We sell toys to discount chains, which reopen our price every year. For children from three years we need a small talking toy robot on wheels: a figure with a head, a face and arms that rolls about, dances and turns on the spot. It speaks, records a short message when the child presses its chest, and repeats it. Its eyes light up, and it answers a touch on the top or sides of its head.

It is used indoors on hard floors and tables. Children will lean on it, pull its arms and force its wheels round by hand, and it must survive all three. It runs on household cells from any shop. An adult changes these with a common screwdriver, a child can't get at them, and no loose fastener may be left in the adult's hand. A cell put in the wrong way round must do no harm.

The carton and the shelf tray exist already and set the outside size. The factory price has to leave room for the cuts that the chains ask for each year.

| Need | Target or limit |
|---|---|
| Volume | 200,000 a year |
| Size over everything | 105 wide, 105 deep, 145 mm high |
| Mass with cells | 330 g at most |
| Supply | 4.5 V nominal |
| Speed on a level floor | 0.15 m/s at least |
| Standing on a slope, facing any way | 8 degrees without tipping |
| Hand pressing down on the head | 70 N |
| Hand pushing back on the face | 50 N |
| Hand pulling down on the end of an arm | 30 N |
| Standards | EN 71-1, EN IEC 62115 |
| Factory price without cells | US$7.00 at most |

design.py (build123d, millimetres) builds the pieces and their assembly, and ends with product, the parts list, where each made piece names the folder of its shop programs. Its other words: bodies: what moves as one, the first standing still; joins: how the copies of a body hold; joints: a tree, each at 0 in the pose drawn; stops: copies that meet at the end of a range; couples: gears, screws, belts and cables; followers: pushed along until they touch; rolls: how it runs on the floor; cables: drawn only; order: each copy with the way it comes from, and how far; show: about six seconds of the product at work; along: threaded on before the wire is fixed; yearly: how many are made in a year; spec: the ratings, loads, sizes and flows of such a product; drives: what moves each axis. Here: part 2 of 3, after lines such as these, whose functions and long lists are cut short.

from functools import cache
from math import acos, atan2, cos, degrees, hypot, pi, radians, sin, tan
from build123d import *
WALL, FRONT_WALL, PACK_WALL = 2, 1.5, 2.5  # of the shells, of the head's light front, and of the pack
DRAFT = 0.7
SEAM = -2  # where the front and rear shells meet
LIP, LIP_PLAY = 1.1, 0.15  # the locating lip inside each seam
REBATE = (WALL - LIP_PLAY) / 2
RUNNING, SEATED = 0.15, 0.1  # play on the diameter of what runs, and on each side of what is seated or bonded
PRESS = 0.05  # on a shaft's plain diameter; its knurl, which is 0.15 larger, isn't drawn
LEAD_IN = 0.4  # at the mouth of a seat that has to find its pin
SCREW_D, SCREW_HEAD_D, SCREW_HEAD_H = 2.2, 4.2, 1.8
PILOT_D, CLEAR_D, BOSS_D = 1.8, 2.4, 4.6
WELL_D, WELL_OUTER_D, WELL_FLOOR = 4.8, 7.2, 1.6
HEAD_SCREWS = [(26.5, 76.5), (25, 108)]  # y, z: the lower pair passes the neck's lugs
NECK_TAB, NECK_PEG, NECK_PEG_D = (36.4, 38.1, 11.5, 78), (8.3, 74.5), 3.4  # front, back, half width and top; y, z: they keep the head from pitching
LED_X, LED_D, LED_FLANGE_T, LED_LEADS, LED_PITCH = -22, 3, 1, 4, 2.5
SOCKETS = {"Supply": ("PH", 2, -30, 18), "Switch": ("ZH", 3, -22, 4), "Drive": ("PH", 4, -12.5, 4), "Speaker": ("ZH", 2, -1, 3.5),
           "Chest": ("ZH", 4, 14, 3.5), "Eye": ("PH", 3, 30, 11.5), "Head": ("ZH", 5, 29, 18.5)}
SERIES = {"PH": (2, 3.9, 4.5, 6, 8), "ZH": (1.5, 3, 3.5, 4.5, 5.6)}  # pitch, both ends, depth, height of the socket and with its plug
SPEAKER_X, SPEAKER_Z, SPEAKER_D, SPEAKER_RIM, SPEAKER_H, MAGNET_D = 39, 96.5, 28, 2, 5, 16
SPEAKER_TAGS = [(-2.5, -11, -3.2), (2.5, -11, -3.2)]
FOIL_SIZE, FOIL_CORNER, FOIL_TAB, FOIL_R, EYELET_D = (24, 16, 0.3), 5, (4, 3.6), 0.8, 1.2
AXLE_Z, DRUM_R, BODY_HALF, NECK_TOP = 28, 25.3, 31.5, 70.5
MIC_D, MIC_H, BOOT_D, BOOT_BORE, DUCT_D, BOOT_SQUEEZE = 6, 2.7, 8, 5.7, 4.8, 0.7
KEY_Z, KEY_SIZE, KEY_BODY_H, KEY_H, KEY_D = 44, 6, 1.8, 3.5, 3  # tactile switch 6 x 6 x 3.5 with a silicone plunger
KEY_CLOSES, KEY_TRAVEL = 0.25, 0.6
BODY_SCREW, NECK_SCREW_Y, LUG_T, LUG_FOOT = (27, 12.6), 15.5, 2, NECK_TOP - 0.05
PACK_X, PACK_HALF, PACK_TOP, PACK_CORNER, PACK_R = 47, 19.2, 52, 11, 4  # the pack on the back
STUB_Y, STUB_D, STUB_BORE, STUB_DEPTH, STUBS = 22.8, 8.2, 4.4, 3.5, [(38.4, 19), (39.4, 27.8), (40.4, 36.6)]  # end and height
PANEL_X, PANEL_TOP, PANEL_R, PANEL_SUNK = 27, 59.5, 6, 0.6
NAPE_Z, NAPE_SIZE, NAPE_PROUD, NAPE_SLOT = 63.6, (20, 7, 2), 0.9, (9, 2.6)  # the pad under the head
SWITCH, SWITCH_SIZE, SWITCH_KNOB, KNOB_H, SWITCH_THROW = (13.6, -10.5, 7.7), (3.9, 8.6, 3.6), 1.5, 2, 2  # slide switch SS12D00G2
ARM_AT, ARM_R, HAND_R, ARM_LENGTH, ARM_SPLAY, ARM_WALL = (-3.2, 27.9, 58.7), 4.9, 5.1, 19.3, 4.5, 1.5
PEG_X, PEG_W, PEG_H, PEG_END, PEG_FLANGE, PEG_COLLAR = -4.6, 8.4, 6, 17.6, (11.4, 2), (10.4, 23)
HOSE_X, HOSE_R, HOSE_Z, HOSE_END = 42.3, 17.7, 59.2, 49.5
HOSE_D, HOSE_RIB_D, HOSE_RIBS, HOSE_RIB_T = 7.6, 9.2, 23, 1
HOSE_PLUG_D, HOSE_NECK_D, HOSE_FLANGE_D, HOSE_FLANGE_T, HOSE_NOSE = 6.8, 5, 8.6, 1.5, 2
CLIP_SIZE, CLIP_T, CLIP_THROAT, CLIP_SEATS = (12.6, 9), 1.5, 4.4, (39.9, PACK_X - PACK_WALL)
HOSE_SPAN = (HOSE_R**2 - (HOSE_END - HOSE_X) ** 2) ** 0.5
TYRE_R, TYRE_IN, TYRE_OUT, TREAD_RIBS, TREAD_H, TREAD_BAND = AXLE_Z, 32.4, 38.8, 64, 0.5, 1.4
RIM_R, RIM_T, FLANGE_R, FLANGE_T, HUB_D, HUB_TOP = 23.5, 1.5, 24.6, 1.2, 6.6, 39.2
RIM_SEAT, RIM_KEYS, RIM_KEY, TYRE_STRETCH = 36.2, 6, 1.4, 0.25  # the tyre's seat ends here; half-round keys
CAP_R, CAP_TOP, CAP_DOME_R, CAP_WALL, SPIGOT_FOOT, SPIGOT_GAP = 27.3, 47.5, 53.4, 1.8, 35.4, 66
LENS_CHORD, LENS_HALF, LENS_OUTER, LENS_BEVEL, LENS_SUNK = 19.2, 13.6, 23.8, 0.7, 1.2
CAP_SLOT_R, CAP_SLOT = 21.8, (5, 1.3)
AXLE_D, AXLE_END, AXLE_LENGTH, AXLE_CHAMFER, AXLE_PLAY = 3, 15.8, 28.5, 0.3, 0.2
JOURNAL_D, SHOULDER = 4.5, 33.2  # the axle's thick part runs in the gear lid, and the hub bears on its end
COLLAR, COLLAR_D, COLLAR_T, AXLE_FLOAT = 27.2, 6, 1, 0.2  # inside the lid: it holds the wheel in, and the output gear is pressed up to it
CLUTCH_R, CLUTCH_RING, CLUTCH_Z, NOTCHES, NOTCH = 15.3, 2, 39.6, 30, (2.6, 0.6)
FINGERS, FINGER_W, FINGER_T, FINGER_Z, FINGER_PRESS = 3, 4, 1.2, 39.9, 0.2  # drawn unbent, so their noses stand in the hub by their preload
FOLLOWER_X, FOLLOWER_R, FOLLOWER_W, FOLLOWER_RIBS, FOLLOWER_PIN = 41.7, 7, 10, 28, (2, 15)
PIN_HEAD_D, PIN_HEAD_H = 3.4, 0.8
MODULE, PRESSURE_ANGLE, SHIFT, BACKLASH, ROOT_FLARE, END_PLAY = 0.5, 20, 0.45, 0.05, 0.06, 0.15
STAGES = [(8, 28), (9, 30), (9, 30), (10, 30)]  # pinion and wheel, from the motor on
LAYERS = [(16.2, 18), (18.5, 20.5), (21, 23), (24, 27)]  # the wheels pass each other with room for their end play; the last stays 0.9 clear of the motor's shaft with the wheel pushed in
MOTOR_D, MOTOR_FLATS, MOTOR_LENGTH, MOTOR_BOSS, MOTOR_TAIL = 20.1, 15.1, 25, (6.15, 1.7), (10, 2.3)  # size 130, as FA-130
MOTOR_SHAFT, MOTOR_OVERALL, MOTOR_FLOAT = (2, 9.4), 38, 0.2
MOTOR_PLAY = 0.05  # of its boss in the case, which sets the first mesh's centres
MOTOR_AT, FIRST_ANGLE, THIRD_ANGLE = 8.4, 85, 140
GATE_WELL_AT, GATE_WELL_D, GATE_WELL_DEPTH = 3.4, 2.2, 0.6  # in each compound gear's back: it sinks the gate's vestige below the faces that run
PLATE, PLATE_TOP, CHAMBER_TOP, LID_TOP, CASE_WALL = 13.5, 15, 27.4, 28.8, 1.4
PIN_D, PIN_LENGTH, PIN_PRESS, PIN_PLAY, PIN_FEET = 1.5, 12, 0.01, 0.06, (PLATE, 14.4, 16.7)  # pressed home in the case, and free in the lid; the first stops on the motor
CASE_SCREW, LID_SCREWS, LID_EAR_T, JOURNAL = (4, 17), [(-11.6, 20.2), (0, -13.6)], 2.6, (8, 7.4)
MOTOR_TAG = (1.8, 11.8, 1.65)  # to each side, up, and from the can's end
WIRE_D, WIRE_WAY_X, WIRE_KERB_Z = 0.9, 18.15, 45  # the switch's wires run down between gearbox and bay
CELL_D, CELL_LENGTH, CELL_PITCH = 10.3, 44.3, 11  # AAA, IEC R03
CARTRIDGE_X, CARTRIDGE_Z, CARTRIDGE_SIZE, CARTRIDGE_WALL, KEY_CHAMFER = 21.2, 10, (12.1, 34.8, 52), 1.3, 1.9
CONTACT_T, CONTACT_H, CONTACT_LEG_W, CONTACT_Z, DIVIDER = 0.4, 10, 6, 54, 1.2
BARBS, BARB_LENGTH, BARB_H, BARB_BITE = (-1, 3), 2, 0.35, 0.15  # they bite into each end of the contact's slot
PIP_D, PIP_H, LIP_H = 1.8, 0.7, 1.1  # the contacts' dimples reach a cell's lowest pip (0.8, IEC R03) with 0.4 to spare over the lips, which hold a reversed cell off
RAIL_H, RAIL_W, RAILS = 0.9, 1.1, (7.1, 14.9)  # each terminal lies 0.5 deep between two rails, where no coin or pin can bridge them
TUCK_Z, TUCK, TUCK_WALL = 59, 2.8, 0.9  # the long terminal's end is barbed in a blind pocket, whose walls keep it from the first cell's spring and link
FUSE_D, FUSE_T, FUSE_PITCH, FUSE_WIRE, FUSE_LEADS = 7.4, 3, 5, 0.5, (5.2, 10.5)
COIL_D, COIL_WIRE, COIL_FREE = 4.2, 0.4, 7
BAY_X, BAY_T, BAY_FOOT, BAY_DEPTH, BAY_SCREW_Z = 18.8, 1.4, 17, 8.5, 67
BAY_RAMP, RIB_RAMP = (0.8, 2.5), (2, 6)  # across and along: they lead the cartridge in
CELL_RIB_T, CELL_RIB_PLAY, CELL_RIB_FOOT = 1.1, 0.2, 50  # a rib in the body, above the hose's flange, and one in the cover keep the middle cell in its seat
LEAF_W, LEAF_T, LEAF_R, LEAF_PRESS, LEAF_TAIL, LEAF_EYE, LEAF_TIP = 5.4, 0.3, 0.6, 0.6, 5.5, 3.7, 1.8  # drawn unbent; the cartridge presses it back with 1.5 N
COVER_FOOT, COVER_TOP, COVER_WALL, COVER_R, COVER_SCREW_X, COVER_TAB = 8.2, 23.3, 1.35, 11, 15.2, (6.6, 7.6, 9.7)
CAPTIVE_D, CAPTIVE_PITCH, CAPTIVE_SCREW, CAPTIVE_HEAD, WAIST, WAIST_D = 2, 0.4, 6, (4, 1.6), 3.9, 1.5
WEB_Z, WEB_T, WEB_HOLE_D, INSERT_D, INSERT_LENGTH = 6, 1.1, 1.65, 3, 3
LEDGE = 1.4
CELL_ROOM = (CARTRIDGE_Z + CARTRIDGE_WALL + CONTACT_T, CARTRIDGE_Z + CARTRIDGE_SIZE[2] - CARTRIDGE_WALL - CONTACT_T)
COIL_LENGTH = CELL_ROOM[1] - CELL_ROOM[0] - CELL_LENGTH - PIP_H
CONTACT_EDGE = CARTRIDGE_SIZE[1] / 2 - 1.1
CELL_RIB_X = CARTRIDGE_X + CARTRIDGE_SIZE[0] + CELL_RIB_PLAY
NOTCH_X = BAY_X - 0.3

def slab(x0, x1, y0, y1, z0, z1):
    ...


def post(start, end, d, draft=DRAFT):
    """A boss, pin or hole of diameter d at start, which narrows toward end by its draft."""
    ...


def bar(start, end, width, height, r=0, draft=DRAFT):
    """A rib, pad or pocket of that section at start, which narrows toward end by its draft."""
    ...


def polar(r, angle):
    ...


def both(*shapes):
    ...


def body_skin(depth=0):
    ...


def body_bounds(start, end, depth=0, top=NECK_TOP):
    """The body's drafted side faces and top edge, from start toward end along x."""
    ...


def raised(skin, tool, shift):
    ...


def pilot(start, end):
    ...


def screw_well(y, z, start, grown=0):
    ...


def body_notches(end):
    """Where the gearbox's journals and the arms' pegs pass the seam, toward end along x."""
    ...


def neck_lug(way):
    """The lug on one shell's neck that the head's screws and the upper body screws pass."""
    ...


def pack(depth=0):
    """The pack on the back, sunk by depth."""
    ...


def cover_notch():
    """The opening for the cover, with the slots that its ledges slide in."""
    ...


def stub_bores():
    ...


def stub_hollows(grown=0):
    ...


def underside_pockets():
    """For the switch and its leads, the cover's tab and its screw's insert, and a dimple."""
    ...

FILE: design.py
def make_body_rear():
    neck_z, (screw_y, screw_z), socket_z = HEAD_SCREWS[0][1], BODY_SCREW, HOSE_Z - HOSE_SPAN
    (switch_x, switch_y, _), (tab_w, _, tab_top) = SWITCH, COVER_TAB
    boss_top = tab_top + INSERT_LENGTH + 2.2
    with BuildPart() as shell:
        add(body_skin() & body_bounds(SEAM, 60))
        # The back's sunk panel
        panel = bar((PANEL_X + 20, -30, PANEL_TOP - 30), (PANEL_X + 20, 30, PANEL_TOP - 30), 40, 60, PANEL_R, 0)
        add(panel - body_skin(PANEL_SUNK / 2).moved(Location((-PANEL_SUNK / 2, 0, 0))), mode=Mode.SUBTRACT)
        # The pad under the head, pack, hose socket and three stubs a side
        nape = bar((36, 0, NAPE_Z), (46, 0, NAPE_Z), *NAPE_SIZE, 0) - bar((36, 0, NAPE_Z), (46, 0, NAPE_Z), *NAPE_SLOT, NAPE_SLOT[1], 0)
        add(raised(body_skin(), nape, (NAPE_PROUD, 0, 0)))
        add(pack())
        add(post((PACK_X - 1, 0, socket_z), (HOSE_END, 0, socket_z), 11, 5))
        for end, z in STUBS:
            add(both(post((end - 2, STUB_Y, z), (16, STUB_Y, z), STUB_D, -0.55) + post((end - 2, STUB_Y, z), (end, STUB_Y, z), STUB_D, 22)))
        for (end, low), (_, high) in zip(STUBS, STUBS[1:]):
            add(both(bar((end - 2.5, STUB_Y - 0.5, (low + high) / 2), (18, STUB_Y - 0.5, (low + high) / 2), 4.6, 4, 0, -0.55)))
        add(body_skin(REBATE) & slab(SEAM - 1, SEAM + LIP + 0.2, REBATE - BODY_HALF, BODY_HALF - REBATE, 0, 90), mode=Mode.SUBTRACT)
        add(body_skin(WALL) & body_bounds(SEAM - 1, 60, WALL, 90), mode=Mode.SUBTRACT)
        add(pack(PACK_WALL), mode=Mode.SUBTRACT)
        add([*both(*stub_bores(), *stub_hollows()), post((HOSE_END, 0, socket_z), (40, 0, socket_z), HOSE_PLUG_D), bar((PACK_X + 1, 0, 32), (PACK_X - 0.7, 0, 32), 6, 2, 2, 0)], mode=Mode.SUBTRACT)
        # Screw wells, the bay's bosses, the switch's box and the cover screw's boss
        inside = [*both(post((SEAM, screw_y, screw_z), (30, screw_y, screw_z), WELL_OUTER_D, -0.55), post((BAY_X + BAY_T, CELL_PITCH, BAY_SCREW_Z), (45, CELL_PITCH, BAY_SCREW_Z), BOSS_D, -DRAFT)),
                  bar((NOTCH_X + 1, switch_y, 7.6), (switch_x - 3.4, switch_y, 7.6), SWITCH_SIZE[1] + 3.4, 10.4),
                  bar((NOTCH_X + 1, 0, 7), (COVER_SCREW_X - 5, 0, 7), tab_w + 4, 2 * (tab_top + 1.6 - 7)),
                  bar((COVER_SCREW_X + 2, 0, boss_top), (COVER_SCREW_X + 2, 0, 8), 4 + tab_w, tab_w, tab_w, 0)
                  & bar((NOTCH_X + 1, 0, 7), (COVER_SCREW_X - 5, 0, 7), tab_w, 2 * (boss_top - 7))]
        for feature in inside:
            add(feature & body_skin(WALL / 2))
        # Two ribs that hold the cartridge against the contacts: they start with a ramp, and run on past its upper end
        rib_x, middle = CARTRIDGE_X + CARTRIDGE_SIZE[0] + 0.1, (COVER_TOP + BAY_SCREW_Z) / 2 - 1
        rib = bar((rib_x, CELL_PITCH, middle), (PACK_X - 1, CELL_PITCH, middle), 1.1, BAY_SCREW_Z - COVER_TOP, 0, -0.55)
        with BuildSketch(Plane.XZ, mode=Mode.PRIVATE) as ramp:
            Polygon((rib_x, COVER_TOP), (rib_x + RIB_RAMP[0], COVER_TOP), (rib_x, COVER_TOP + RIB_RAMP[1]), align=None)
        add(both((rib - extrude(ramp.sketch, 20, both=True, mode=Mode.PRIVATE)) & (body_skin(WALL / 2) + pack(WALL / 2))))
        # A short rib, also with a ramp, behind the middle cell's upper end
        (across, along), top = BAY_RAMP, CARTRIDGE_Z + CARTRIDGE_SIZE[2]
        rib = bar((CELL_RIB_X, 0, (CELL_RIB_FOOT + top) / 2), (PACK_X - 1, 0, (CELL_RIB_FOOT + top) / 2), CELL_RIB_T, top - CELL_RIB_FOOT, 0, -0.55)
        with BuildSketch(Plane.XZ, mode=Mode.PRIVATE) as ramp:
            Polygon((CELL_RIB_X, CELL_RIB_FOOT - 0.1), (CELL_RIB_X + across, CELL_RIB_FOOT - 0.1), (CELL_RIB_X, CELL_RIB_FOOT + along), align=None)
        add((rib - extrude(ramp.sketch, 2, both=True, mode=Mode.PRIVATE)) & body_skin(WALL / 2))
        add(both(neck_lug(1)))
        tab_front, tab_back, tab_half, tab_end = NECK_TAB
        with BuildSketch(Plane.YZ.offset(tab_front)):
            with Locations((0, tab_end)):
                RectangleRounded(2 * tab_half, tab_end - NECK_TOP + 2.5, 1.5, align=(Align.CENTER, Align.MAX))
            with Locations(NECK_PEG, (-NECK_PEG[0], NECK_PEG[1])):
                Circle(NECK_PEG_D / 2 + 2 * SEATED, mode=Mode.SUBTRACT)
            with Locations((0, NECK_TOP)):  # room for the hose's flange
                Rectangle(HOSE_FLANGE_D + 1.4, 10, align=(Align.CENTER, Align.MIN), mode=Mode.SUBTRACT)
        extrude(amount=tab_back - tab_front)
        add(both(screw_well(*BODY_SCREW, SEAM), post((SEAM, screw_y, screw_z), (SEAM + WELL_FLOOR, screw_y, screw_z), CLEAR_D, 0), post((SEAM, NECK_SCREW_Y, neck_z), (SEAM + LUG_T, NECK_SCREW_Y, neck_z), CLEAR_D, 0),
                 pilot((BAY_X + BAY_T, CELL_PITCH, BAY_SCREW_Z), (BAY_X + 9, CELL_PITCH, BAY_SCREW_Z))), mode=Mode.SUBTRACT)
        add([cover_notch(), *body_notches(60)], mode=Mode.SUBTRACT)
        add(underside_pockets(), mode=Mode.SUBTRACT)
    return shell.part


def arm_hollow(wall):
    along = Plane.XY.rotated((0, 0, ARM_SPLAY))
    with BuildPart() as room:
        with BuildSketch(along):
            SlotCenterPoint((-ARM_LENGTH / 2 + 0.4, 0), (0, 0), 2 * (ARM_R - wall))
            split(bisect_by=Plane.XZ, keep=Keep.BOTTOM)
        revolve(axis=Axis((0, 0, 0), along.x_dir))
    return room.part


def arm_half(side):
    """The half of the left arm above (1) or below (-1) its seam, about the shoulder's middle."""
    # Solid, the arm would be too thick to mould, so it is hollow and has a seam along its sides
    hand = (-ARM_LENGTH * cos(radians(ARM_SPLAY)), -ARM_LENGTH * sin(radians(ARM_SPLAY)))
    peg_x, peg_end, collar_end = PEG_X - ARM_AT[0], ARM_AT[1] - PEG_END, ARM_AT[1] - PEG_COLLAR[1]
    along = Plane.XY.rotated((0, 0, ARM_SPLAY))
    with BuildPart() as arm:
        with BuildSketch(along):
            SlotCenterPoint((-ARM_LENGTH / 2, 0), (0, 0), 2 * ARM_R)
            with Locations((-ARM_LENGTH, 0)):
                Circle(HAND_R)
            with Locations((-ARM_R, ARM_R)):  # the ring between shoulder and arm
                RegularPolygon(0.4, 4, mode=Mode.SUBTRACT)
            split(bisect_by=Plane.XZ, keep=Keep.BOTTOM)
        revolve(axis=Axis((0, 0, 0), along.x_dir))
        add(slab(-40, 20, -20, 20, *sorted((0, 10 * side))), mode=Mode.INTERSECT)
        # The notch between thumb and fingers
        with BuildSketch(Plane.XY.offset(-8)):
            Polygon((hand[0] + 0.6, hand[1] + HAND_R - 1), (hand[0] + 2.6, hand[1] + HAND_R + 1), (hand[0] - 0.2, hand[1] + HAND_R + 1), align=None)
        extrude(amount=16, mode=Mode.SUBTRACT)
        # The peg, with a flange inside the body's wall and a collar outside it
        for width, y0, y1 in [(PEG_COLLAR[0], 0, collar_end), (PEG_W, 0, peg_end), (PEG_FLANGE[0], peg_end - PEG_FLANGE[1], peg_end)]:
            add(slab(peg_x - width / 2, peg_x + width / 2, y0, y1, *sorted((0, side * PEG_H / 2))))
        # Hollow, with two dowels or their sockets
        add(arm_hollow(ARM_WALL), mode=Mode.SUBTRACT)
        for part in (0.1, 0.8):
            x, y = hand[0] * part, hand[1] * part
            add(post((x, y, 0), (x, y, side * (ARM_R - 1)), 2.2 if side > 0 else 3.6, -DRAFT))
            add(post((x, y, 0), (x, y, -2 if side > 0 else -2.6), 1.6 if side > 0 else 1.6 + RUNNING, 0), mode=Mode.ADD if side > 0 else Mode.SUBTRACT)
    return arm.part


def make_arm_dowel_half():
    return arm_half(1)


def make_arm_socket_half():
    return arm_half(-1)


def make_hose():
    """About the middle of its arc, which lies in the XY plane."""
    end = HOSE_END - HOSE_X
    spread = degrees(acos((end + 3) / HOSE_R))
    with BuildPart() as hose:
        Torus(HOSE_R, HOSE_D / 2)
        with PolarLocations(HOSE_R, HOSE_RIBS, -spread, 2 * spread, endpoint=True):
            Cylinder(HOSE_RIB_D / 2, HOSE_RIB_T, rotation=(90, 0, 0))
        add(slab(end, 30, -30, 30, -10, 10), mode=Mode.INTERSECT)
        # Plugs with a neck and a flange
        for y, seat in zip((HOSE_SPAN, -HOSE_SPAN), CLIP_SEATS):
            neck = seat - HOSE_X
            flange = neck - CLIP_T
            add([post((end, y, 0), (neck, y, 0), HOSE_PLUG_D, 0), post((neck, y, 0), (flange, y, 0), HOSE_NECK_D, 0), post((flange, y, 0), (flange - HOSE_FLANGE_T, y, 0), HOSE_FLANGE_D, 0),
                 post((flange - HOSE_FLANGE_T, y, 0), (flange - HOSE_FLANGE_T - HOSE_NOSE, y, 0), HOSE_FLANGE_D, 35)])
    return hose.part


def make_hose_clip():
    """A fork that opens toward +y and snaps over the hose's neck."""
    mouth, half = CLIP_SIZE[1] / 2, CLIP_THROAT / 2
    with BuildPart() as clip:
        with BuildSketch():
            RectangleRounded(*CLIP_SIZE, 1.5)
            Circle(HOSE_NECK_D / 2, mode=Mode.SUBTRACT)
            Polygon((half, 0), (half, mouth - 2), (half + 1, mouth), (-half - 1, mouth), (-half, mouth - 2), (-half, 0), align=None, mode=Mode.SUBTRACT)
        extrude(amount=CLIP_T)
    return clip.part


# Wheels

def make_tyre():
    with BuildPart() as tyre:
        with BuildSketch(Plane.XZ):
            Polygon((FLANGE_R + 0.05, TYRE_IN), (TYRE_R - TREAD_H - 0.4, TYRE_IN), (TYRE_R - TREAD_H, TYRE_IN + 0.4), (TYRE_R - TREAD_H + 0.1, TYRE_OUT - TREAD_BAND),
                    (TYRE_R - 0.15, TYRE_OUT - TREAD_BAND), (TYRE_R - 0.15, TYRE_OUT - 0.4), (TYRE_R - 0.55, TYRE_OUT), (RIM_R - 0.1, TYRE_OUT),
                    (RIM_R - TYRE_STRETCH, RIM_SEAT), (RIM_R - TYRE_STRETCH, TYRE_IN + FLANGE_T + 0.2), (FLANGE_R + 0.05, TYRE_IN + FLANGE_T + 0.2), align=None)
        revolve(axis=Axis.Z)
        with BuildSketch(Plane.XY.offset(TYRE_OUT - TREAD_BAND + 0.3)) as rib:
            Polygon((TYRE_R - 1, -1.1), (TYRE_R - 0.01, -0.7), (TYRE_R - 0.01, 0.7), (TYRE_R - 1, 1.1), align=None)
        tread = extrude(rib.sketch, TYRE_IN + 0.5 - TYRE_OUT + TREAD_BAND - 0.3, taper=DRAFT, mode=Mode.PRIVATE)
        with PolarLocations(0, TREAD_RIBS):
            add(tread)
        with PolarLocations(0, RIM_KEYS, 30):
            add(post((RIM_R, 0, TYRE_IN), (RIM_R, 0, RIM_SEAT + 0.1), RIM_KEY + 0.1, 0), mode=Mode.SUBTRACT)
    return tyre.part


def cap_dome(depth=0):
    return Solid.make_sphere(CAP_DOME_R - depth, Plane((0, 0, CAP_TOP - CAP_DOME_R), (0, 1, 0), (1, 0, 0)).rotated((0, 0, 0)))


def cap_lens(z, grown=0):
    """The outline of the lens-shaped recess."""
    tips = [Vector(LENS_CHORD - 0.3 * grown, side * (LENS_HALF + 1.5 * grown), z) for side in (1, -1)]
    lens = Face(Wire([Edge.make_three_point_arc(tips[0], (LENS_CHORD - 0.4 - grown, 0, z), tips[1]), Edge.make_three_point_arc(tips[1], (LENS_OUTER + grown, 0, z), tips[0])]))
    return lens.fillet_2d(0.5 + grown / 3, lens.vertices()).outer_wire()


def cap_slot():
    return bar((-CAP_SLOT_R, 0, CAP_TOP), (-CAP_SLOT_R, 0, SPIGOT_FOOT - 1), CAP_SLOT[0] + 0.2, CAP_SLOT[1] + 0.2, 1, 0.55)


def hub_core_out(grown=0):
    x = (LENS_CHORD + RIM_R) / 2 - 0.3
    return bar((x, 0, TYRE_IN), (x, 0, TYRE_OUT + grown), 1.6 + 2 * grown, 10 + 2 * grown, 2)


def notch(tip, reach):
    """A V of the clutch's flank angle across its ring, with its tip at that height."""
    half, depth = NOTCH[0] / 2, NOTCH[1]
    with BuildPart() as wedge:
        with BuildSketch(Plane.YZ.offset(CLUTCH_R)):
            Polygon((0, tip), (half, tip + depth), (half, FINGER_Z), (-half, FINGER_Z), (-half, tip + depth), align=None)
        extrude(amount=reach, both=True)
    return wedge.part


def make_hub():
    foot, seat, bore = TYRE_IN + 0.2, SHOULDER, (AXLE_D + AXLE_PLAY) / 2
    with BuildPart() as hub:
        with BuildSketch(Plane.XZ):
            Polygon((JOURNAL_D / 2 + 0.3, foot), (FLANGE_R, foot), (FLANGE_R, foot + FLANGE_T), (RIM_R, foot + FLANGE_T), (RIM_R, RIM_SEAT), (RIM_R - 0.06, TYRE_OUT - 0.4),
                    (RIM_R - 0.4, TYRE_OUT), (RIM_R - RIM_T + 0.05, TYRE_OUT), (RIM_R - RIM_T, foot + 1.6), (HUB_D / 2, foot + 1.6), (HUB_D / 2 - 0.1, HUB_TOP), (bore, HUB_TOP),
                    (bore + 0.06, seat + 0.3), (bore + 0.2, seat), (JOURNAL_D / 2 + 0.2, seat), align=None)
        revolve(axis=Axis.Z)
        # The clutch's ring
        add(post((0, 0, foot + 1), (0, 0, CLUTCH_Z), 2 * CLUTCH_R + CLUTCH_RING) - post((0, 0, foot + 1), (0, 0, CLUTCH_Z), 2 * CLUTCH_R - CLUTCH_RING, -DRAFT))
        with PolarLocations(0, NOTCHES):
            add(notch(CLUTCH_Z - NOTCH[1], CLUTCH_RING), mode=Mode.SUBTRACT)
        with PolarLocations(0, RIM_KEYS, 30):  # ribs and keys
            add([bar((10.8, 0, foot + 1), (10.8, 0, TYRE_OUT), 16, 1.2), post((RIM_R, 0, foot + FLANGE_T), (RIM_R, 0, RIM_SEAT), RIM_KEY, 0)])
        # The blade that shows in the cap's recess and keys the cap
        add(Solid.make_loft([cap_lens(foot + 1, -0.05), cap_lens(CAP_TOP, -0.25)], ruled=True) & cap_dome(LENS_SUNK) & post((0, 0, foot), (0, 0, 50), 2 * RIM_R - 0.8))
        add(hub_core_out(), mode=Mode.SUBTRACT)
    return hub.part


def make_clutch():
    foot, end = HUB_TOP + 2 * END_PLAY, AXLE_END + AXLE_LENGTH
    with BuildPart() as clutch:
        with BuildSketch(Plane.XY.offset(FINGER_Z)) as fingers:
            with PolarLocations(0, FINGERS):
                Rectangle(CLUTCH_R + CLUTCH_RING / 2 + 0.3, FINGER_W, align=(Align.MIN, Align.CENTER))
            fillet(fingers.vertices().filter_by(lambda v: hypot(v.X, v.Y) > CLUTCH_R), 0.6)
        extrude(amount=FINGER_T)
        add([post((0, 0, foot), (0, 0, FINGER_Z), HUB_D, 0), post((0, 0, FINGER_Z), (0, 0, end + 1), HUB_D)])
        with PolarLocations(0, FINGERS):
            add(notch(CLUTCH_Z - NOTCH[1] - FINGER_PRESS, CLUTCH_RING / 2))
        add(bored(foot, end, AXLE_D - PRESS), mode=Mode.SUBTRACT)
    return clutch.part


def make_wheel_cap():
    foot = TYRE_OUT
    with BuildPart() as cap:
        with BuildSketch(Plane.XZ) as section:
            with Locations((0, CAP_TOP - CAP_DOME_R)):
                Circle(CAP_DOME_R)
            Polygon((0, foot), (CAP_R, foot), (CAP_R - 0.15, 50), (0, 50), align=None, mode=Mode.INTERSECT)
            fillet(section.vertices().filter_by_position(Axis.X, 20, 30).sort_by(Axis.Y)[-1], 1.2)
            # The spigot that goes into the hub's rim
            Polygon((RIM_R - RIM_T - SEATED, SPIGOT_FOOT), (RIM_R - RIM_T - SEATED + 0.04, foot), (0, foot), (0, SPIGOT_FOOT), align=None)
        revolve(axis=Axis.Z)
        add(cap_dome(CAP_WALL) & post((0, 0, SPIGOT_FOOT), (0, 0, 50), 2 * (RIM_R - RIM_T - 1.2)), mode=Mode.SUBTRACT)
        add(Solid.make_loft([cap_lens(SPIGOT_FOOT - 1, 0.12), cap_lens(foot + 1.6, 0), cap_lens(foot + 6.6, LENS_BEVEL * 2)], ruled=True), mode=Mode.SUBTRACT)
        with BuildSketch(Plane.XY.offset(foot)):  # the spigot's gap for the hub's blade
            Polygon((0, 0), polar(CAP_R, -SPIGOT_GAP / 2), polar(CAP_R, SPIGOT_GAP / 2), align=None)
        extrude(amount=SPIGOT_FOOT - foot, taper=-DRAFT, mode=Mode.SUBTRACT)
        add(cap_slot(), mode=Mode.SUBTRACT)
    return cap.part


def make_axle():
    with BuildPart() as axle:
        with Locations((0, 0, AXLE_END)):
            Cylinder(AXLE_D / 2, AXLE_LENGTH, align=(Align.CENTER, Align.CENTER, Align.MIN))
        chamfer(axle.edges().filter_by(GeomType.CIRCLE), AXLE_CHAMFER)
        with Locations((0, 0, COLLAR)):
            Cylinder(COLLAR_D / 2, COLLAR_T, align=(Align.CENTER, Align.CENTER, Align.MIN))
            Cylinder(JOURNAL_D / 2, SHOULDER - COLLAR, align=(Align.CENTER, Align.CENTER, Align.MIN))
    return axle.part


def make_follower():
    half, bore = FOLLOWER_W / 2, (FOLLOWER_PIN[0] + AXLE_PLAY) / 2
    with BuildPart() as roller:
        with BuildSketch(Plane.XZ):
            Polygon((bore, 0), (FOLLOWER_R - 0.3, 0), (FOLLOWER_R - 0.38, half - 0.5), (FOLLOWER_R - 0.9, half), (FOLLOWER_R - 1.9, half), (FOLLOWER_R - 2, 0.9),
                    (2.6, 0.9), (2.5, half + 0.15), (bore + 0.06, half + 0.15), align=None)
        revolve(axis=Axis.Z)
        with PolarLocations(0, FOLLOWER_RIBS):
            add(bar((FOLLOWER_R - 0.5, 0, 0), (FOLLOWER_R - 0.5, 0, half - 0.8), 1, 1))
        mirror(about=Plane.XY)
    return roller.part


def make_follower_pin():
    d, length = FOLLOWER_PIN
    with BuildPart() as pin:
        Cylinder(d / 2, length, align=(Align.CENTER, Align.CENTER, Align.MAX))
        chamfer(pin.edges().filter_by(GeomType.CIRCLE).sort_by(Axis.Z)[0], AXLE_CHAMFER)
        Cylinder(PIN_HEAD_D / 2, PIN_HEAD_H, align=(Align.CENTER, Align.CENTER, Align.MIN))
        fillet(pin.edges().filter_by(GeomType.CIRCLE).sort_by(Axis.Z)[-1], PIN_HEAD_H / 2)
    return pin.part


# Gearbox

def gear_centres():
    """Motor, first, second and third compound gear, and axle."""
    spans = [MODULE * sum(stage) / 2 for stage in STAGES]
    motor, third = Vector(MOTOR_AT, 0), polar(spans[3], THIRD_ANGLE)
    first = motor + polar(spans[0], FIRST_ANGLE)
    across = third - first
    second = first + polar(spans[1], degrees(atan2(across.Y, across.X) - acos(across.length / 2 / spans[1])))
    return [motor, first, second, third, Vector(0, 0)]


def gear_turns():
    """The angle of each shaft at which its teeth mesh with the next one's."""
    centres, turns = gear_centres(), [0]
    for k in range(len(STAGES) - 1, -1, -1):
        (pinion, wheel), way = STAGES[k], centres[k] - centres[k + 1]
        line = degrees(atan2(way.Y, way.X))
        turns.insert(0, line + 180 + (180 - (turns[0] - line) * wheel) / pinion)
    return turns


def tip_radius(teeth):
    return MODULE * (teeth / 2 + (0.8 + SHIFT if teeth < 17 else 1 - SHIFT))


def toothed(teeth, z0, z1):
    """An involute spur gear from z0 to z1; pinions are shifted outward, and wheels inward with their teeth flared at the root."""
    shift, angle = (SHIFT if teeth < 17 else -SHIFT), radians(PRESSURE_ANGLE)
    pitch = MODULE * teeth / 2
    base, root, tip = pitch * cos(angle), pitch - MODULE * (1.25 - shift), tip_radius(teeth)

    def flank(r, tooth, side):
        roll = acos(min(base / r, 1))
        half = (pi / 2 + 2 * shift * tan(angle)) / teeth - BACKLASH / (2 * pitch) + tan(angle) - angle - tan(roll) + roll
        if r < base and shift < 0:
            half += ROOT_FLARE / root
        return polar(r, 360 * tooth / teeth + side * degrees(half)) + Vector(0, 0, z0)

    edges, radii = [], [base + (tip - base) * part for part in (0, 0.15, 0.5, 1)]
    for k in range(teeth):
        edges += [Edge.make_line(flank(root, k, -1), flank(base, k, -1)), Edge.make_spline([flank(r, k, -1) for r in radii]), Edge.make_line(flank(tip, k, -1), flank(tip, k, 1)),
                  Edge.make_spline([flank(r, k, 1) for r in radii[::-1]]), Edge.make_line(flank(base, k, 1), flank(root, k, 1)), Edge.make_line(flank(root, k, 1), flank(root, k + 1, -1))]
    return Solid.extrude(Face(Wire(edges)), (0, 0, z1 - z0))


def bored(start, end, d, lead=0.15, at=(0, 0)):
    """A bore along z with a lead-in at its start, which is so much wider on each side."""
    taper = 35
    depth = lead / tan(radians(taper)) * (1 if end > start else -1)
    return post((*at, start), (*at, end), d, 0) + post((*at, start), (*at, start + 1.05 * depth), d + 2 * lead, taper)


def make_motor_pinion():
    """It is pressed on until the ram meets the shaft's end."""
    foot, top = PLATE + MOTOR_BOSS[1] + 0.5, PLATE + MOTOR_SHAFT[1]
    with BuildPart() as pinion:
        add(toothed(STAGES[0][0], foot, top))
        add(bored(foot, top, MOTOR_SHAFT[0] - PRESS), mode=Mode.SUBTRACT)
    return pinion.part


def gear_span(k):
    """From where to where compound gear k runs on its pin."""
    return LAYERS[k][0], LAYERS[k + 1][1] + 0.1


def gate_well(k, grown=0):
    back = LAYERS[k][0]
    return post((GATE_WELL_AT, 0, back), (GATE_WELL_AT, 0, back + GATE_WELL_DEPTH + grown), GATE_WELL_D + 2 * grown, 15)


def compound_gear(k):
    foot, top = gear_span(k)
    with BuildPart() as gear:
        add(toothed(STAGES[k][1], *LAYERS[k]))
        add(toothed(STAGES[k + 1][0], LAYERS[k][1], top))
        add(bored(foot, top, PIN_D + RUNNING), mode=Mode.SUBTRACT)
        add(gate_well(k), mode=Mode.SUBTRACT)
    return gear.part


def make_first_gear():
    return compound_gear(0)


def make_second_gear():
    return compound_gear(1)


def make_third_gear():
    return compound_gear(2)


def make_output_gear():
    with BuildPart() as gear:
        add(toothed(STAGES[3][1], *LAYERS[3]))
        add(post((0, 0, LAYERS[3][1]), (0, 0, COLLAR), COLLAR_D, 0))
        add(post((0, 0, LAYERS[3][0]), (0, 0, LAYERS[3][0] + 1.2), 10.4, 2) - post((0, 0, LAYERS[3][0]), (0, 0, LAYERS[3][0] + 1.2), 6, -2), mode=Mode.SUBTRACT)
        add(bored(COLLAR, LAYERS[3][0], AXLE_D - PRESS), mode=Mode.SUBTRACT)
    return gear.part


def chamber(grown):
    """The outline round the gears."""
    circles = [(centre, tip_radius(teeth) + 0.5 + grown) for centre, teeth in zip(gear_centres()[1:], (wheel for _, wheel in STAGES))]
    circles = [circles[3], (Vector(MOTOR_AT, 0), 5 + grown), *circles[:3]]
    touches = []
    for (a, ra), (b, rb) in zip(circles, circles[1:] + circles[:1]):
        out = degrees(atan2((b - a).Y, (b - a).X) - acos((ra - rb) / (b - a).length))
        touches.append((a + polar(ra, out), b + polar(rb, out), polar(1, out + 90)))
    edges = []
    for (start, end, way), following in zip(touches, touches[1:] + touches[:1]):
        edges += [Edge.make_line(start, end), Edge.make_tangent_arc(end, way, following[0])]
    return Face(Wire(edges))


def motor_section(grown=0):
    with BuildSketch() as section:
        Circle(MOTOR_D / 2 + grown)
        Rectangle(MOTOR_FLATS + 2 * grown, 2 * MOTOR_D, mode=Mode.INTERSECT)
    return section.sketch.face()

def make_gear_case():
    """Half of the motors' cradle, and the plate that one gear train stands on. Two of them face each other."""
    centres, (screw_u, screw_v) = gear_centres(), CASE_SCREW
    with BuildPart() as case:
        with BuildSketch(Plane.XY.offset(PLATE)):
            add(chamber(CASE_WALL))
            RectangleRounded(2 * MOTOR_AT + MOTOR_FLATS + 2 * CASE_WALL + 0.4, MOTOR_D + 2 * CASE_WALL + 0.4, 7)
            with Locations(*LID_SCREWS, (screw_u, screw_v), (-screw_u, screw_v)):
                Circle(WELL_OUTER_D / 2 + 0.2)
        extrude(amount=PLATE_TOP - PLATE)
        for side in (-1, 1):
            extrude(motor_section(CASE_WALL + 0.1).moved(Location((side * MOTOR_AT, 0, PLATE))), PLATE, dir=(0, 0, -1), taper=0.55)
        for side in (-1, 1):
            extrude(motor_section(SEATED).moved(Location((side * MOTOR_AT, 0, PLATE))), PLATE, dir=(0, 0, -1), taper=-0.55, mode=Mode.SUBTRACT)
        add(bar((-MOTOR_AT, MOTOR_D / 2, -1), (-MOTOR_AT, MOTOR_D / 2, PLATE), 6.4, 6), mode=Mode.SUBTRACT)  # the way out for the other motor's leads
        add(bored(PLATE, PLATE_TOP, MOTOR_BOSS[0] + MOTOR_PLAY, 0.3, (MOTOR_AT, 0)), mode=Mode.SUBTRACT)
        # Room for the other motor's tail, and a hole for the end of its shaft
        add([post((-MOTOR_AT, 0, PLATE), (-MOTOR_AT, 0, MOTOR_LENGTH + MOTOR_TAIL[1] + MOTOR_FLOAT - PLATE), MOTOR_TAIL[0] + 0.6, 0),
             post((-MOTOR_AT, 0, PLATE), (-MOTOR_AT, 0, PLATE_TOP), MOTOR_SHAFT[0] + 1, 0)], mode=Mode.SUBTRACT)
        # The well and the boss that screw the two cases together, and the lid's bosses
        add([post((screw_u, screw_v, PLATE), (screw_u, screw_v, 0), WELL_OUTER_D + 0.2, 0.55), post((-screw_u, screw_v, PLATE), (-screw_u, screw_v, 0), BOSS_D + 0.3, 0.55)])
        add([post((screw_u, screw_v, WELL_FLOOR), (screw_u, screw_v, PLATE_TOP), WELL_D - 0.2, -0.55), post((screw_u, screw_v, 0), (screw_u, screw_v, WELL_FLOOR), CLEAR_D, 0),
             pilot((-screw_u, screw_v, 0), (-screw_u, screw_v, 7))], mode=Mode.SUBTRACT)
        for u, v in LID_SCREWS:
            add([post((u, v, PLATE), (u, v, PLATE - 4), BOSS_D), post((u, v, PLATE_TOP), (u, v, PLATE_TOP + 1), BOSS_D, 0)])
            add(pilot((u, v, PLATE_TOP + 1), (u, v, PLATE - 4)), mode=Mode.SUBTRACT)
        # Seats for the gear pins, and the axle's inner bearing
        for k, (centre, foot) in enumerate(zip(centres[1:], PIN_FEET)):
            u, v, top = centre.X, centre.Y, gear_span(k)[0] - END_PLAY
            add([post((u, v, PLATE_TOP), (u, v, min(top, LAYERS[1][0] - 2 * END_PLAY)), 4.1), post((u, v, PLATE_TOP), (u, v, top), 3.5)])  # slimmer where the second gear passes
            add(bored(top, foot, PIN_D - PIN_PRESS, 0.3, (u, v)), mode=Mode.SUBTRACT)
        add(post((0, 0, PLATE_TOP), (0, 0, LAYERS[1][1]), AXLE_D + 2.6))
        add([bored(LAYERS[1][1], AXLE_END - AXLE_FLOAT, AXLE_D + RUNNING, LEAD_IN), post((0, 0, AXLE_END + 2), (0, 0, LAYERS[1][1]), AXLE_D + RUNNING, -DRAFT)], mode=Mode.SUBTRACT)
    return case.part


def make_gear_lid():
    centres = gear_centres()
    with BuildPart() as lid:
        extrude(chamber(CASE_WALL).moved(Location((0, 0, PLATE_TOP))), LID_TOP - PLATE_TOP, dir=(0, 0, 1), taper=0.55)
        for u, v in LID_SCREWS:
            inward = (Vector(u, v) - centres[2] * 0.5).normalized() * -4
            with BuildSketch(Plane.XY.offset(PLATE_TOP)):
                SlotCenterPoint((u + inward.X / 2, v + inward.Y / 2), (u, v), WELL_OUTER_D)
            extrude(amount=LID_EAR_T)
        extrude(chamber(0.12).moved(Location((0, 0, PLATE_TOP))), CHAMBER_TOP - PLATE_TOP, dir=(0, 0, 1), taper=0.55, mode=Mode.SUBTRACT)
        for u, v in LID_SCREWS:
            add([bored(PLATE_TOP, PLATE_TOP + 1, BOSS_D + SEATED, 0.3, (u, v)), post((u, v, PLATE_TOP), (u, v, LID_TOP), CLEAR_D, 0)], mode=Mode.SUBTRACT)
        # The journal that the body's shells hold, with the axle's outer bearing and the seat of its collar
        add([bar((0, 0, LID_TOP), (0, 0, BODY_HALF + 0.5), *JOURNAL, 1, 0.55), bar((0, 0, LID_TOP), (0, 0, BODY_HALF - WALL - 0.15), JOURNAL[0] + 3, JOURNAL[1] + 3, 2, 0)])
        thrust = COLLAR + COLLAR_T + AXLE_FLOAT
        add([post((0, 0, CHAMBER_TOP), (0, 0, thrust), COLLAR_D + 0.6, 0), bored(thrust, BODY_HALF + 0.5, JOURNAL_D + AXLE_PLAY, 0.3)], mode=Mode.SUBTRACT)
        # Posts that hold the pins' ends and keep each gear in its layer
        for k, (centre, foot) in enumerate(zip(centres[1:], PIN_FEET)):
            u, v, low = centre.X, centre.Y, gear_span(k)[1] + END_PLAY
            add(post((u, v, LID_TOP), (u, v, low), 4.2))
            add(bored(low, foot + PIN_LENGTH + 0.2, PIN_D + PIN_PLAY, LEAD_IN, (u, v)), mode=Mode.SUBTRACT)
    return lid.part


# Batteries

def key_wedge(grown=0):
    """The corner that the cartridge lacks and the bay fills, so that it goes in one way only."""
    x, y, size = CARTRIDGE_X - 1, CARTRIDGE_SIZE[1] / 2 + 1, KEY_CHAMFER + 2 + grown
    wedge = Solid.extrude(Face(Wire.make_polygon([(x, y, 0), (x + size, y, 0), (x, y - size, 0)])), (0, 0, 80))
    return wedge & slab(0, 40, y - 1 - KEY_CHAMFER - grown, y, 0, 80)


def contact_seats():
    """Height and ends of the links and terminals: the lower terminal, lower link, upper link and upper terminal."""
    low, high, split_y = CELL_ROOM[0] - CONTACT_T, CELL_ROOM[1], CELL_PITCH / 2
    return [(low, -CONTACT_EDGE, -split_y - DIVIDER / 2), (low, DIVIDER / 2 - split_y, CONTACT_EDGE), (high, -CONTACT_EDGE, split_y - DIVIDER / 2), (high, split_y + DIVIDER / 2, CONTACT_EDGE)]


def tuck_pocket(grown=0):
    """The pocket for the long terminal's end, open only at the cartridge's back."""
    y, half = sum(contact_seats()[0][1:]) / 2, (CONTACT_LEG_W + SEATED) / 2 + grown
    return slab(CARTRIDGE_X, CARTRIDGE_X + TUCK + 2 * SEATED + grown, y - half, y + half, TUCK_Z - 2 * CONTACT_T - grown, TUCK_Z + CONTACT_T + grown)


def make_cartridge():
    depth, width, height = CARTRIDGE_SIZE
    rim, floor, middle = CARTRIDGE_X + depth, CARTRIDGE_X + CARTRIDGE_WALL, CARTRIDGE_Z + height / 2
    with BuildPart() as tray:
        add(bar((rim, 0, middle), (CARTRIDGE_X, 0, middle), width + 0.1, height + 0.1, 1, 0.55))
        add(bar((rim, 0, middle), (floor, 0, middle), 2 * CONTACT_EDGE + 0.2, CELL_ROOM[1] - CELL_ROOM[0] + 2 * CONTACT_T + 0.2, 0, 0.55), mode=Mode.SUBTRACT)
        add(key_wedge(1.6) & slab(floor - 0.5, rim, 0, CONTACT_EDGE + 0.5, CELL_ROOM[0] + 1, CELL_ROOM[1] - 1))
        add(both(bar((floor, CELL_PITCH / 2, middle), (floor + 2.2, CELL_PITCH / 2, middle), 1.4, height - 12, 0, 3)))
        # Posts and lips that make a slot for each edge of a contact
        for z, way, y in [(CELL_ROOM[0], 1, -CELL_PITCH / 2), (CELL_ROOM[1], -1, CELL_PITCH / 2)]:
            for at, wide in [(y, DIVIDER + 1.8), (-CONTACT_EDGE, 1.8), (CONTACT_EDGE, 1.8)]:
                add(bar((floor, at, z), (floor + CONTACT_H, at, z), wide, 2 * LIP_H, 0, 0.55))
        # Rails beside the terminals' legs
        add(both(*(bar((CARTRIDGE_X, y, middle), (CARTRIDGE_X - RAIL_H, y, middle), RAIL_W, height - 0.4, 0, 3) for y in RAILS)))
        for k, (z, y0, y1) in enumerate(contact_seats()):
            slot = bar((floor, 0, z + CONTACT_T / 2), (rim, 0, z + CONTACT_T / 2), width, CONTACT_T, 0, -0.55)
            add(slot & slab(floor, rim, y0, y1, 0, 80), mode=Mode.SUBTRACT)
            if k in (0, 3):  # the terminals come in through the floor, the upper one with its spring on
                y, way_in = CELL_PITCH * (1 if k else -1), (RAILS[1] - RAILS[0] - RAIL_W) / 2
                add(slab(CARTRIDGE_X - RAIL_H, floor, y0, y1, z, z + CONTACT_T), mode=Mode.SUBTRACT)
                add(slab(CARTRIDGE_X, floor, y - way_in, y + way_in, *((z, z + CONTACT_T + PIP_H + 0.5) if k == 0 else (z - COIL_FREE - 0.2, z + CONTACT_T))), mode=Mode.SUBTRACT)
        add(key_wedge() & slab(0, 40, 0, 30, CELL_ROOM[0] + 2, 80), mode=Mode.SUBTRACT)
        # The boss and pocket for the long terminal's end
        boss = tuck_pocket(TUCK_WALL).bounding_box()
        add(slab(floor, boss.max.X, -CONTACT_EDGE - 0.5, boss.max.Y, boss.min.Z, boss.max.Z))
        add(tuck_pocket(), mode=Mode.SUBTRACT)
    return tray.part


def barbed_edge(width, way):
    """The corners along one edge of a contact that is pushed that way along x into a slot of that width."""
    edge = width / 2 + BARB_BITE - BARB_H
    barbs = [point for x in BARBS for point in [(x - BARB_LENGTH, edge), (x - BARB_LENGTH, edge + BARB_H), (x, edge)]]
    return [(way * x, y) for x, y in [(-CONTACT_H / 2, edge), *barbs, (CONTACT_H / 2, edge)]][::way]


def contact_plate(seat, way):
    _, y0, y1 = contact_seats()[seat]
    edge = barbed_edge(y1 - y0, way)
    return [(x, -y) for x, y in edge] + edge[::-1]


def dimple(y, base):
    """One face of a contact's dimple, which touches a cell's pip or centres a spring."""
    return post((0, y, base), (0, y, base + PIP_H), PIP_D + 2 * PIP_H, 45)


def make_cell_link():
    with BuildPart() as link:
        with BuildSketch():
            Polygon(*contact_plate(1, -1), align=None)
        extrude(amount=CONTACT_T)
        for y in (-CELL_PITCH / 2, CELL_PITCH / 2):
            add(dimple(y, CONTACT_T))
            add(dimple(y, 0), mode=Mode.SUBTRACT)
    return link.part


def tuck_edge():
    """The corners along one edge of the long terminal's end: from the leg's inner face, and from the middle."""
    half = CONTACT_LEG_W / 2
    return [(CONTACT_T, half), (TUCK - BARB_LENGTH, half), (TUCK - BARB_LENGTH, half + SEATED / 2 + BARB_BITE), (TUCK, half - BARB_H)]


def terminal(leg, tucked=False):
    """A plate on the XY plane, and a leg that turns up along the cartridge's back to that height."""
    back = -CONTACT_H / 2 - CARTRIDGE_WALL
    end = [(back, leg - CONTACT_T), (back + 1, leg - CONTACT_T), (back + 1, leg)] if tucked else [(back, leg)]
    with BuildPart() as contact:
        with BuildSketch():
            Polygon(*contact_plate(3, 1), align=None)
        extrude(amount=CONTACT_T)
        with BuildSketch(Plane.XZ) as strip:
            Polygon((0, 0), (0, CONTACT_T), (back, CONTACT_T), *end, (back - CONTACT_T, leg), (back - CONTACT_T, 0), align=None)
            for inner, outer in [(CONTACT_T, 0), (leg - CONTACT_T, leg)][:1 + tucked]:
                fillet(strip.vertices().sort_by_distance((back, inner))[0], CONTACT_T)
                fillet(strip.vertices().sort_by_distance((back - CONTACT_T, outer))[0], 2 * CONTACT_T)
        extrude(amount=CONTACT_LEG_W / 2, both=True)
        if tucked:
            with BuildSketch(Plane.XY.offset(leg - CONTACT_T)):
                Polygon(*((back + x, -y) for x, y in tuck_edge()), *((back + x, y) for x, y in tuck_edge()[::-1]), align=None)
            extrude(amount=CONTACT_T)
        add(dimple(0, CONTACT_T))
        add(dimple(0, 0), mode=Mode.SUBTRACT)
    return contact.part


PLUS_LEG, MINUS_LEG = TUCK_Z - CELL_ROOM[0] + CONTACT_T, CELL_ROOM[1] + CONTACT_T - CONTACT_Z + 3


def make_minus_terminal():
    return terminal(MINUS_LEG)


def make_plus_terminal():
    return terminal(PLUS_LEG, tucked=True)


def make_cell_spring():
    with BuildPart() as coil:
        Cylinder(COIL_D / 2, COIL_LENGTH, align=(Align.CENTER, Align.CENTER, Align.MIN))
        Hole(COIL_D / 2 - COIL_WIRE)
    return coil.part


LEAF_RISE = CARTRIDGE_X - CONTACT_T + LEAF_PRESS - BAY_X + (LEAF_R + LEAF_T / 2) * (2**0.5 - 1)
LEAF_PATH = [(-LEAF_TAIL, LEAF_T / 2), (BAY_SCREW_Z - CONTACT_Z - LEAF_RISE, LEAF_T / 2), (BAY_SCREW_Z - CONTACT_Z, LEAF_T / 2 + LEAF_RISE),
             (BAY_SCREW_Z - CONTACT_Z + LEAF_TIP, LEAF_T / 2 + LEAF_RISE - LEAF_TIP)]


def make_bay_contact():
    """A leaf along x from its screw hole, with a ridge that rises through the bay's window."""
    with BuildPart() as leaf:
        with BuildSketch(Plane.XZ):
            with BuildLine():
                FilletPolyline(*LEAF_PATH, radius=LEAF_R + LEAF_T / 2)
            trace(line_width=LEAF_T)
        extrude(amount=LEAF_W / 2, both=True)
        Hole(CLEAR_D / 2)
        with Locations((-LEAF_EYE, 0, 0)):
            Hole(EYELET_D / 2)
    return leaf.part


def make_battery_bay():
    half, roof = CARTRIDGE_SIZE[1] / 2 + 0.2, CARTRIDGE_Z + CARTRIDGE_SIZE[2] + 0.2
    floor, middle = BAY_X + BAY_T, (roof + COVER_TOP) / 2
    with BuildPart() as bay:
        add(bar((BAY_X, 0, middle), (BAY_X + BAY_DEPTH, 0, middle), 2 * (half + BAY_T), roof - COVER_TOP + 2 * BAY_T, 1.5, 0.55))
        add(bar((floor, 0, middle - 5), (floor + BAY_DEPTH, 0, middle - 5), 2 * half, roof - COVER_TOP + 10, 0, -0.55), mode=Mode.SUBTRACT)
        add(bar((floor, 0, COVER_TOP - 4.5), (floor + BAY_DEPTH, 0, COVER_TOP - 4.5), 50, 10, 0, -0.55), mode=Mode.SUBTRACT)
        add(slab(BAY_X - 1, floor, -25, 25, 0, COVER_TOP + 0.5), mode=Mode.SUBTRACT)
        with BuildSketch(Plane.YZ.offset(BAY_X)):
            with Locations((0, (BAY_FOOT + COVER_TOP + 3) / 2)):
                RectangleRounded(2 * half - 1, COVER_TOP + 3 - BAY_FOOT, 1)
            with Locations((-CELL_PITCH, BAY_SCREW_Z - 2), (CELL_PITCH, BAY_SCREW_Z - 2)):
                RectangleRounded(8.4, 10, 2)
        extrude(amount=BAY_T)
        add(key_wedge(-0.3) & slab(floor - 0.1, 30, 0, half + 0.5, COVER_TOP + 3.5, roof + 0.5))
        # Ramps on the lower ends of floor and walls
        (across, along), foot = BAY_RAMP, COVER_TOP + 0.4
        with BuildSketch(Plane.XZ):
            Polygon((floor - across, BAY_FOOT), (floor, BAY_FOOT), (floor, BAY_FOOT + along), align=None)
        extrude(amount=half, both=True, mode=Mode.SUBTRACT)
        with BuildSketch(Plane.YZ.offset(floor)):
            Polygon((-half - across, foot), (half + across, foot), (half - 0.1, foot + along), (0.1 - half, foot + along), align=None)
        extrude(amount=BAY_DEPTH, taper=-0.55, mode=Mode.SUBTRACT)
        # Kerbs that hold the switch's wires, and that keep each contact from turning
        add([bar((BAY_X, SWITCH[1] - 1 + side * (WIRE_D + 0.65), WIRE_KERB_Z), (BAY_X - 2.5, SWITCH[1] - 1 + side * (WIRE_D + 0.65), WIRE_KERB_Z), 1.2, 4) for side in (-1, 1)])
        add(both(*(bar((BAY_X, CELL_PITCH + side * (LEAF_W / 2 + 0.6), roof), (BAY_X - 0.8, CELL_PITCH + side * (LEAF_W / 2 + 0.6), roof), 1, 3, 0, 0) for side in (-1, 1))))
        add(both(slab(BAY_X, floor, CELL_PITCH - LEAF_W / 2 - 0.5, CELL_PITCH + LEAF_W / 2 + 0.5, CONTACT_Z - 3, CONTACT_Z + LEAF_RISE + 1),
                 post((BAY_X, CELL_PITCH, BAY_SCREW_Z), (floor, CELL_PITCH, BAY_SCREW_Z), CLEAR_D, 0)), mode=Mode.SUBTRACT)
    return bay.part


def cover_tub(depth=0, top=COVER_TOP):
    with BuildPart() as tub:
        add(bar((PACK_X - 20, 0, top), (PACK_X - 20, 0, COVER_FOOT + depth), 40 - 2 * depth, 2 * (PACK_HALF - depth)))
        fillet(tub.edges().filter_by(Axis.Y).group_by(Axis.Z)[0].sort_by(Axis.X)[-1], COVER_R - depth)
        fillet([e for e in tub.edges() if abs(e.center().Y) > 10 and e.center().Z < top - 0.1 and e.center().X > PACK_X - 30], 2 - depth)
    return tub.part


def wheel_slot():
    reach = FOLLOWER_R + 0.6
    return (bar((FOLLOWER_X, 0, 30), (FOLLOWER_X, 0, -5), 40, FOLLOWER_W + 0.2, 0, -0.55)
            & (post((FOLLOWER_X, -10, FOLLOWER_R), (FOLLOWER_X, 10, FOLLOWER_R), 2 * reach, 0) + slab(FOLLOWER_X - reach, FOLLOWER_X + reach, -10, 10, -5, FOLLOWER_R)))


def outer_cheeks():
    return bar((FOLLOWER_X, 0, 0), (FOLLOWER_X, 0, 25), 40, FOLLOWER_PIN[1], 0, -0.55)


def make_battery_cover():
    tab_w, tab_foot, tab_top = COVER_TAB
    hood, front = 4.4, CARTRIDGE_X + CARTRIDGE_SIZE[0] + 0.2
    with BuildPart() as cover:
        add(cover_tub())
        add([cover_tub(COVER_WALL, COVER_TOP + 1), slab(0, BAY_X, -25, 25, 0, 30)], mode=Mode.SUBTRACT)
        # The follower's mudguard
        with BuildSketch(Plane.XZ):
            with Locations((FOLLOWER_X, FOLLOWER_R)):
                Circle(FOLLOWER_R + 2.1)
            Polygon((front, COVER_FOOT + 0.6), (FOLLOWER_X - hood, FOLLOWER_R), (FOLLOWER_X + hood, FOLLOWER_R), (FOLLOWER_X + hood - 0.3, 25), (front + 0.3, 25), align=None, mode=Mode.INTERSECT)
            with Locations((FOLLOWER_X, FOLLOWER_R)):
                Circle(hood - 0.05)
        guard = extrude(amount=10, both=True, mode=Mode.PRIVATE)
        tub, inner_cheeks = cover_tub(COVER_WALL / 2), bar((FOLLOWER_X, 0, FOLLOWER_R), (FOLLOWER_X, 0, 25), 40, FOLLOWER_PIN[1], 0, 0.55)
        add([(guard & outer_cheeks()) - tub, guard & inner_cheeks & tub])
        # The rib on it, behind the middle cell's lower end
        start = CELL_RIB_X + CELL_RIB_PLAY
        add(bar(((start + PACK_X) / 2, 0, COVER_TOP), ((start + PACK_X) / 2, 0, COVER_FOOT), PACK_X - start, CELL_RIB_T, 0, -0.55) & tub)
        add([wheel_slot(), post((FOLLOWER_X, -10, FOLLOWER_R), (FOLLOWER_X, 10, FOLLOWER_R), FOLLOWER_PIN[0] - PRESS, 0)], mode=Mode.SUBTRACT)
        # Ribs under the cartridge, ledges that slide into the body, and the screw's tab
        add(both(slab(CARTRIDGE_X, CARTRIDGE_X + CARTRIDGE_SIZE[0], CELL_PITCH - 0.6, CELL_PITCH + 0.6, COVER_FOOT + 1, CARTRIDGE_Z),
                 slab(27, 36, PACK_HALF - 0.5, PACK_HALF + LEDGE, COVER_TOP - LEDGE + 0.1, COVER_TOP)))
        with BuildSketch(Plane.XY.offset(tab_foot)):
            SlotCenterPoint((COVER_SCREW_X + 2, 0), (COVER_SCREW_X, 0), tab_w)
        extrude(amount=tab_top - tab_foot)
        add(post((COVER_SCREW_X, 0, tab_foot), (COVER_SCREW_X, 0, WEB_Z), tab_w - 0.4, 15))
        add(bar((BAY_X + 2.6, 0, COVER_FOOT + 0.2), (BAY_X + 2.6, 0, tab_foot - 0.3), 5, 28, 1.5, 10))  # a bead that spreads the tab's load
        add([post((COVER_SCREW_X, 0, WEB_Z), (COVER_SCREW_X, 0, tab_top), WEB_HOLE_D, 0), post((COVER_SCREW_X, 0, WEB_Z + WEB_T), (COVER_SCREW_X, 0, tab_top), CLEAR_D, 0)], mode=Mode.SUBTRACT)
    return cover.part


# Bought parts

def make_screw(length):
    with BuildPart() as screw:
        with BuildSketch(Plane.XZ):
            Polygon((0, -length), (0.2, -length), (SCREW_D / 2, 1.76 - length), (SCREW_D / 2, 0), (SCREW_HEAD_D / 2, 0), (SCREW_HEAD_D / 2, 1.06), (1.4, SCREW_HEAD_H), (0, SCREW_HEAD_H), align=None)
        revolve(axis=Axis.Z)
        with BuildSketch(Plane.XY.offset(SCREW_HEAD_H)):
            Rectangle(2, 0.5)
            Rectangle(0.5, 2)
        extrude(amount=-1, mode=Mode.SUBTRACT)
    return screw.part


def make_cover_screw():
    r, (head_d, head_h) = CAPTIVE_D / 2, CAPTIVE_HEAD
    with BuildPart() as screw:
        with BuildSketch(Plane.XZ):
            Polygon((0, -CAPTIVE_SCREW), (r - 0.25, -CAPTIVE_SCREW), (r, 0.25 - CAPTIVE_SCREW), (r, -WAIST), (WAIST_D / 2, -WAIST), (WAIST_D / 2, 0),
                    (head_d / 2, 0), (head_d / 2, 0.7), (1.2, head_h), (0, head_h), align=None)
        revolve(axis=Axis.Z)
        with BuildSketch(Plane.XY.offset(head_h)):
            Rectangle(2, 0.5)
            Rectangle(0.5, 2)
        extrude(amount=-1, mode=Mode.SUBTRACT)
    return screw.part


def make_insert():
    with BuildPart() as insert:
        Cylinder(INSERT_D / 2, INSERT_LENGTH, align=(Align.CENTER, Align.CENTER, Align.MAX))
        Hole(CAPTIVE_D / 2)
    return insert.part


def make_fuse():
    with BuildPart() as fuse:
        Cylinder(FUSE_D / 2, FUSE_T)
        fillet(fuse.edges().filter_by(GeomType.CIRCLE), 1)
        add([post((x, 0, 0), (x, length, 0), FUSE_WIRE, 0) for x, length in zip((-FUSE_PITCH / 2, FUSE_PITCH / 2), FUSE_LEADS)])
    return fuse.part


def make_dowel(d, length):
    with BuildPart() as dowel:
        Cylinder(d / 2, length, align=(Align.CENTER, Align.CENTER, Align.MIN))
        chamfer(dowel.edges().filter_by(GeomType.CIRCLE), d / 10)
    return dowel.part


def make_motor():
    with BuildPart() as motor:
        extrude(motor_section(), MOTOR_LENGTH, dir=(0, 0, -1))
        add([post((0, 0, 0), (0, 0, MOTOR_BOSS[1]), MOTOR_BOSS[0], 0), post((0, 0, -MOTOR_LENGTH), (0, 0, -MOTOR_LENGTH - MOTOR_TAIL[1]), MOTOR_TAIL[0], 0)])
        across, top, along = MOTOR_TAG
        add([slab(u - 0.7, u + 0.7, 9, top, along - 0.15 - MOTOR_LENGTH, along + 0.15 - MOTOR_LENGTH) for u in (-across, across)])
        add(post((0, 0, -MOTOR_OVERALL), (0, 0, MOTOR_BOSS[1]), MOTOR_SHAFT[0] + 0.04, 0), mode=Mode.SUBTRACT)
    return motor.part


def make_suppressor():
    """A disc capacitor between a motor's tags, in the motor's coordinates."""
    across, top, along = MOTOR_TAG
    tag, disc = along + 0.15 - MOTOR_LENGTH, 4.5 - MOTOR_LENGTH
    with BuildPart() as capacitor:
        add(post((0, top - 0.7, disc + 2), (0, top + 0.9, disc + 2), 4.6, 0))
        add([post((u, top - 0.4, tag), (u, top - 0.4, disc + 2), 0.5, 0) for u in (-across, across)])
    return capacitor.part


def make_motor_rotor():
    return post((0, 0, MOTOR_SHAFT[1] - MOTOR_OVERALL), (0, 0, MOTOR_SHAFT[1]), MOTOR_SHAFT[0], 0)


def make_cell():
    with BuildPart() as cell:
        Cylinder(CELL_D / 2, CELL_LENGTH - 1.2, align=(Align.CENTER, Align.CENTER, Align.MIN))
        chamfer(cell.edges().filter_by(GeomType.CIRCLE), 0.45)
        Cylinder(1.85, CELL_LENGTH, align=(Align.CENTER, Align.CENTER, Align.MIN))
    return cell.part


def make_led():
    with BuildPart() as led:
        add([post((0, 0, 0), (0, 0, LED_FLANGE_T), 3.8, 0), post((0, 0, LED_FLANGE_T), (0, 0, 3.66), LED_D, 0), slab(-1.5, 1.5, -0.25, 0.25, -LED_LEADS, 0)])
        with Locations((0, 0, 3.66)):
            Sphere(LED_D / 2)
    return led.part


def make_speaker():
    with BuildPart() as speaker:
        with BuildSketch(Plane.XZ):
            Polygon((0, -0.8), (SPEAKER_D / 2 - 2, -0.8), (SPEAKER_D / 2 - 2, 0), (SPEAKER_D / 2, 0), (SPEAKER_D / 2, -SPEAKER_RIM), (MAGNET_D / 2, -SPEAKER_RIM - 0.8),
                    (MAGNET_D / 2, -SPEAKER_H), (0, -SPEAKER_H), align=None)
        revolve(axis=Axis.Z)
        add([slab(u - 1, u + 1, v - 1, v + 1, depth, -SPEAKER_RIM) for u, v, depth in SPEAKER_TAGS])
    return speaker.part


def make_microphone():
    return post((0, 0, 0), (0, 0, MIC_H), MIC_D, 0)


def make_socket(name):
    series, ways, _, _ = SOCKETS[name]
    pitch, ends, depth, height, mated = SERIES[series]
    length = (ways - 1) * pitch + ends
    with BuildPart() as socket:
        Box(length, depth, height, align=(Align.CENTER, Align.CENTER, Align.MIN))
        Box(length - 0.6, depth - 0.6, mated, align=(Align.CENTER, Align.CENTER, Align.MIN))
    return socket.part


def make_record_switch():
    with BuildPart() as switch:
        Box(KEY_SIZE, KEY_SIZE, KEY_BODY_H, align=(Align.CENTER, Align.CENTER, Align.MIN))
        add(post((0, 0, 0.5), (0, 0, KEY_BODY_H), KEY_D + 0.1, 0), mode=Mode.SUBTRACT)
    return switch.part


def make_record_plunger():
    return post((0, 0, 0.5 + KEY_TRAVEL), (0, 0, KEY_H), KEY_D, 0)
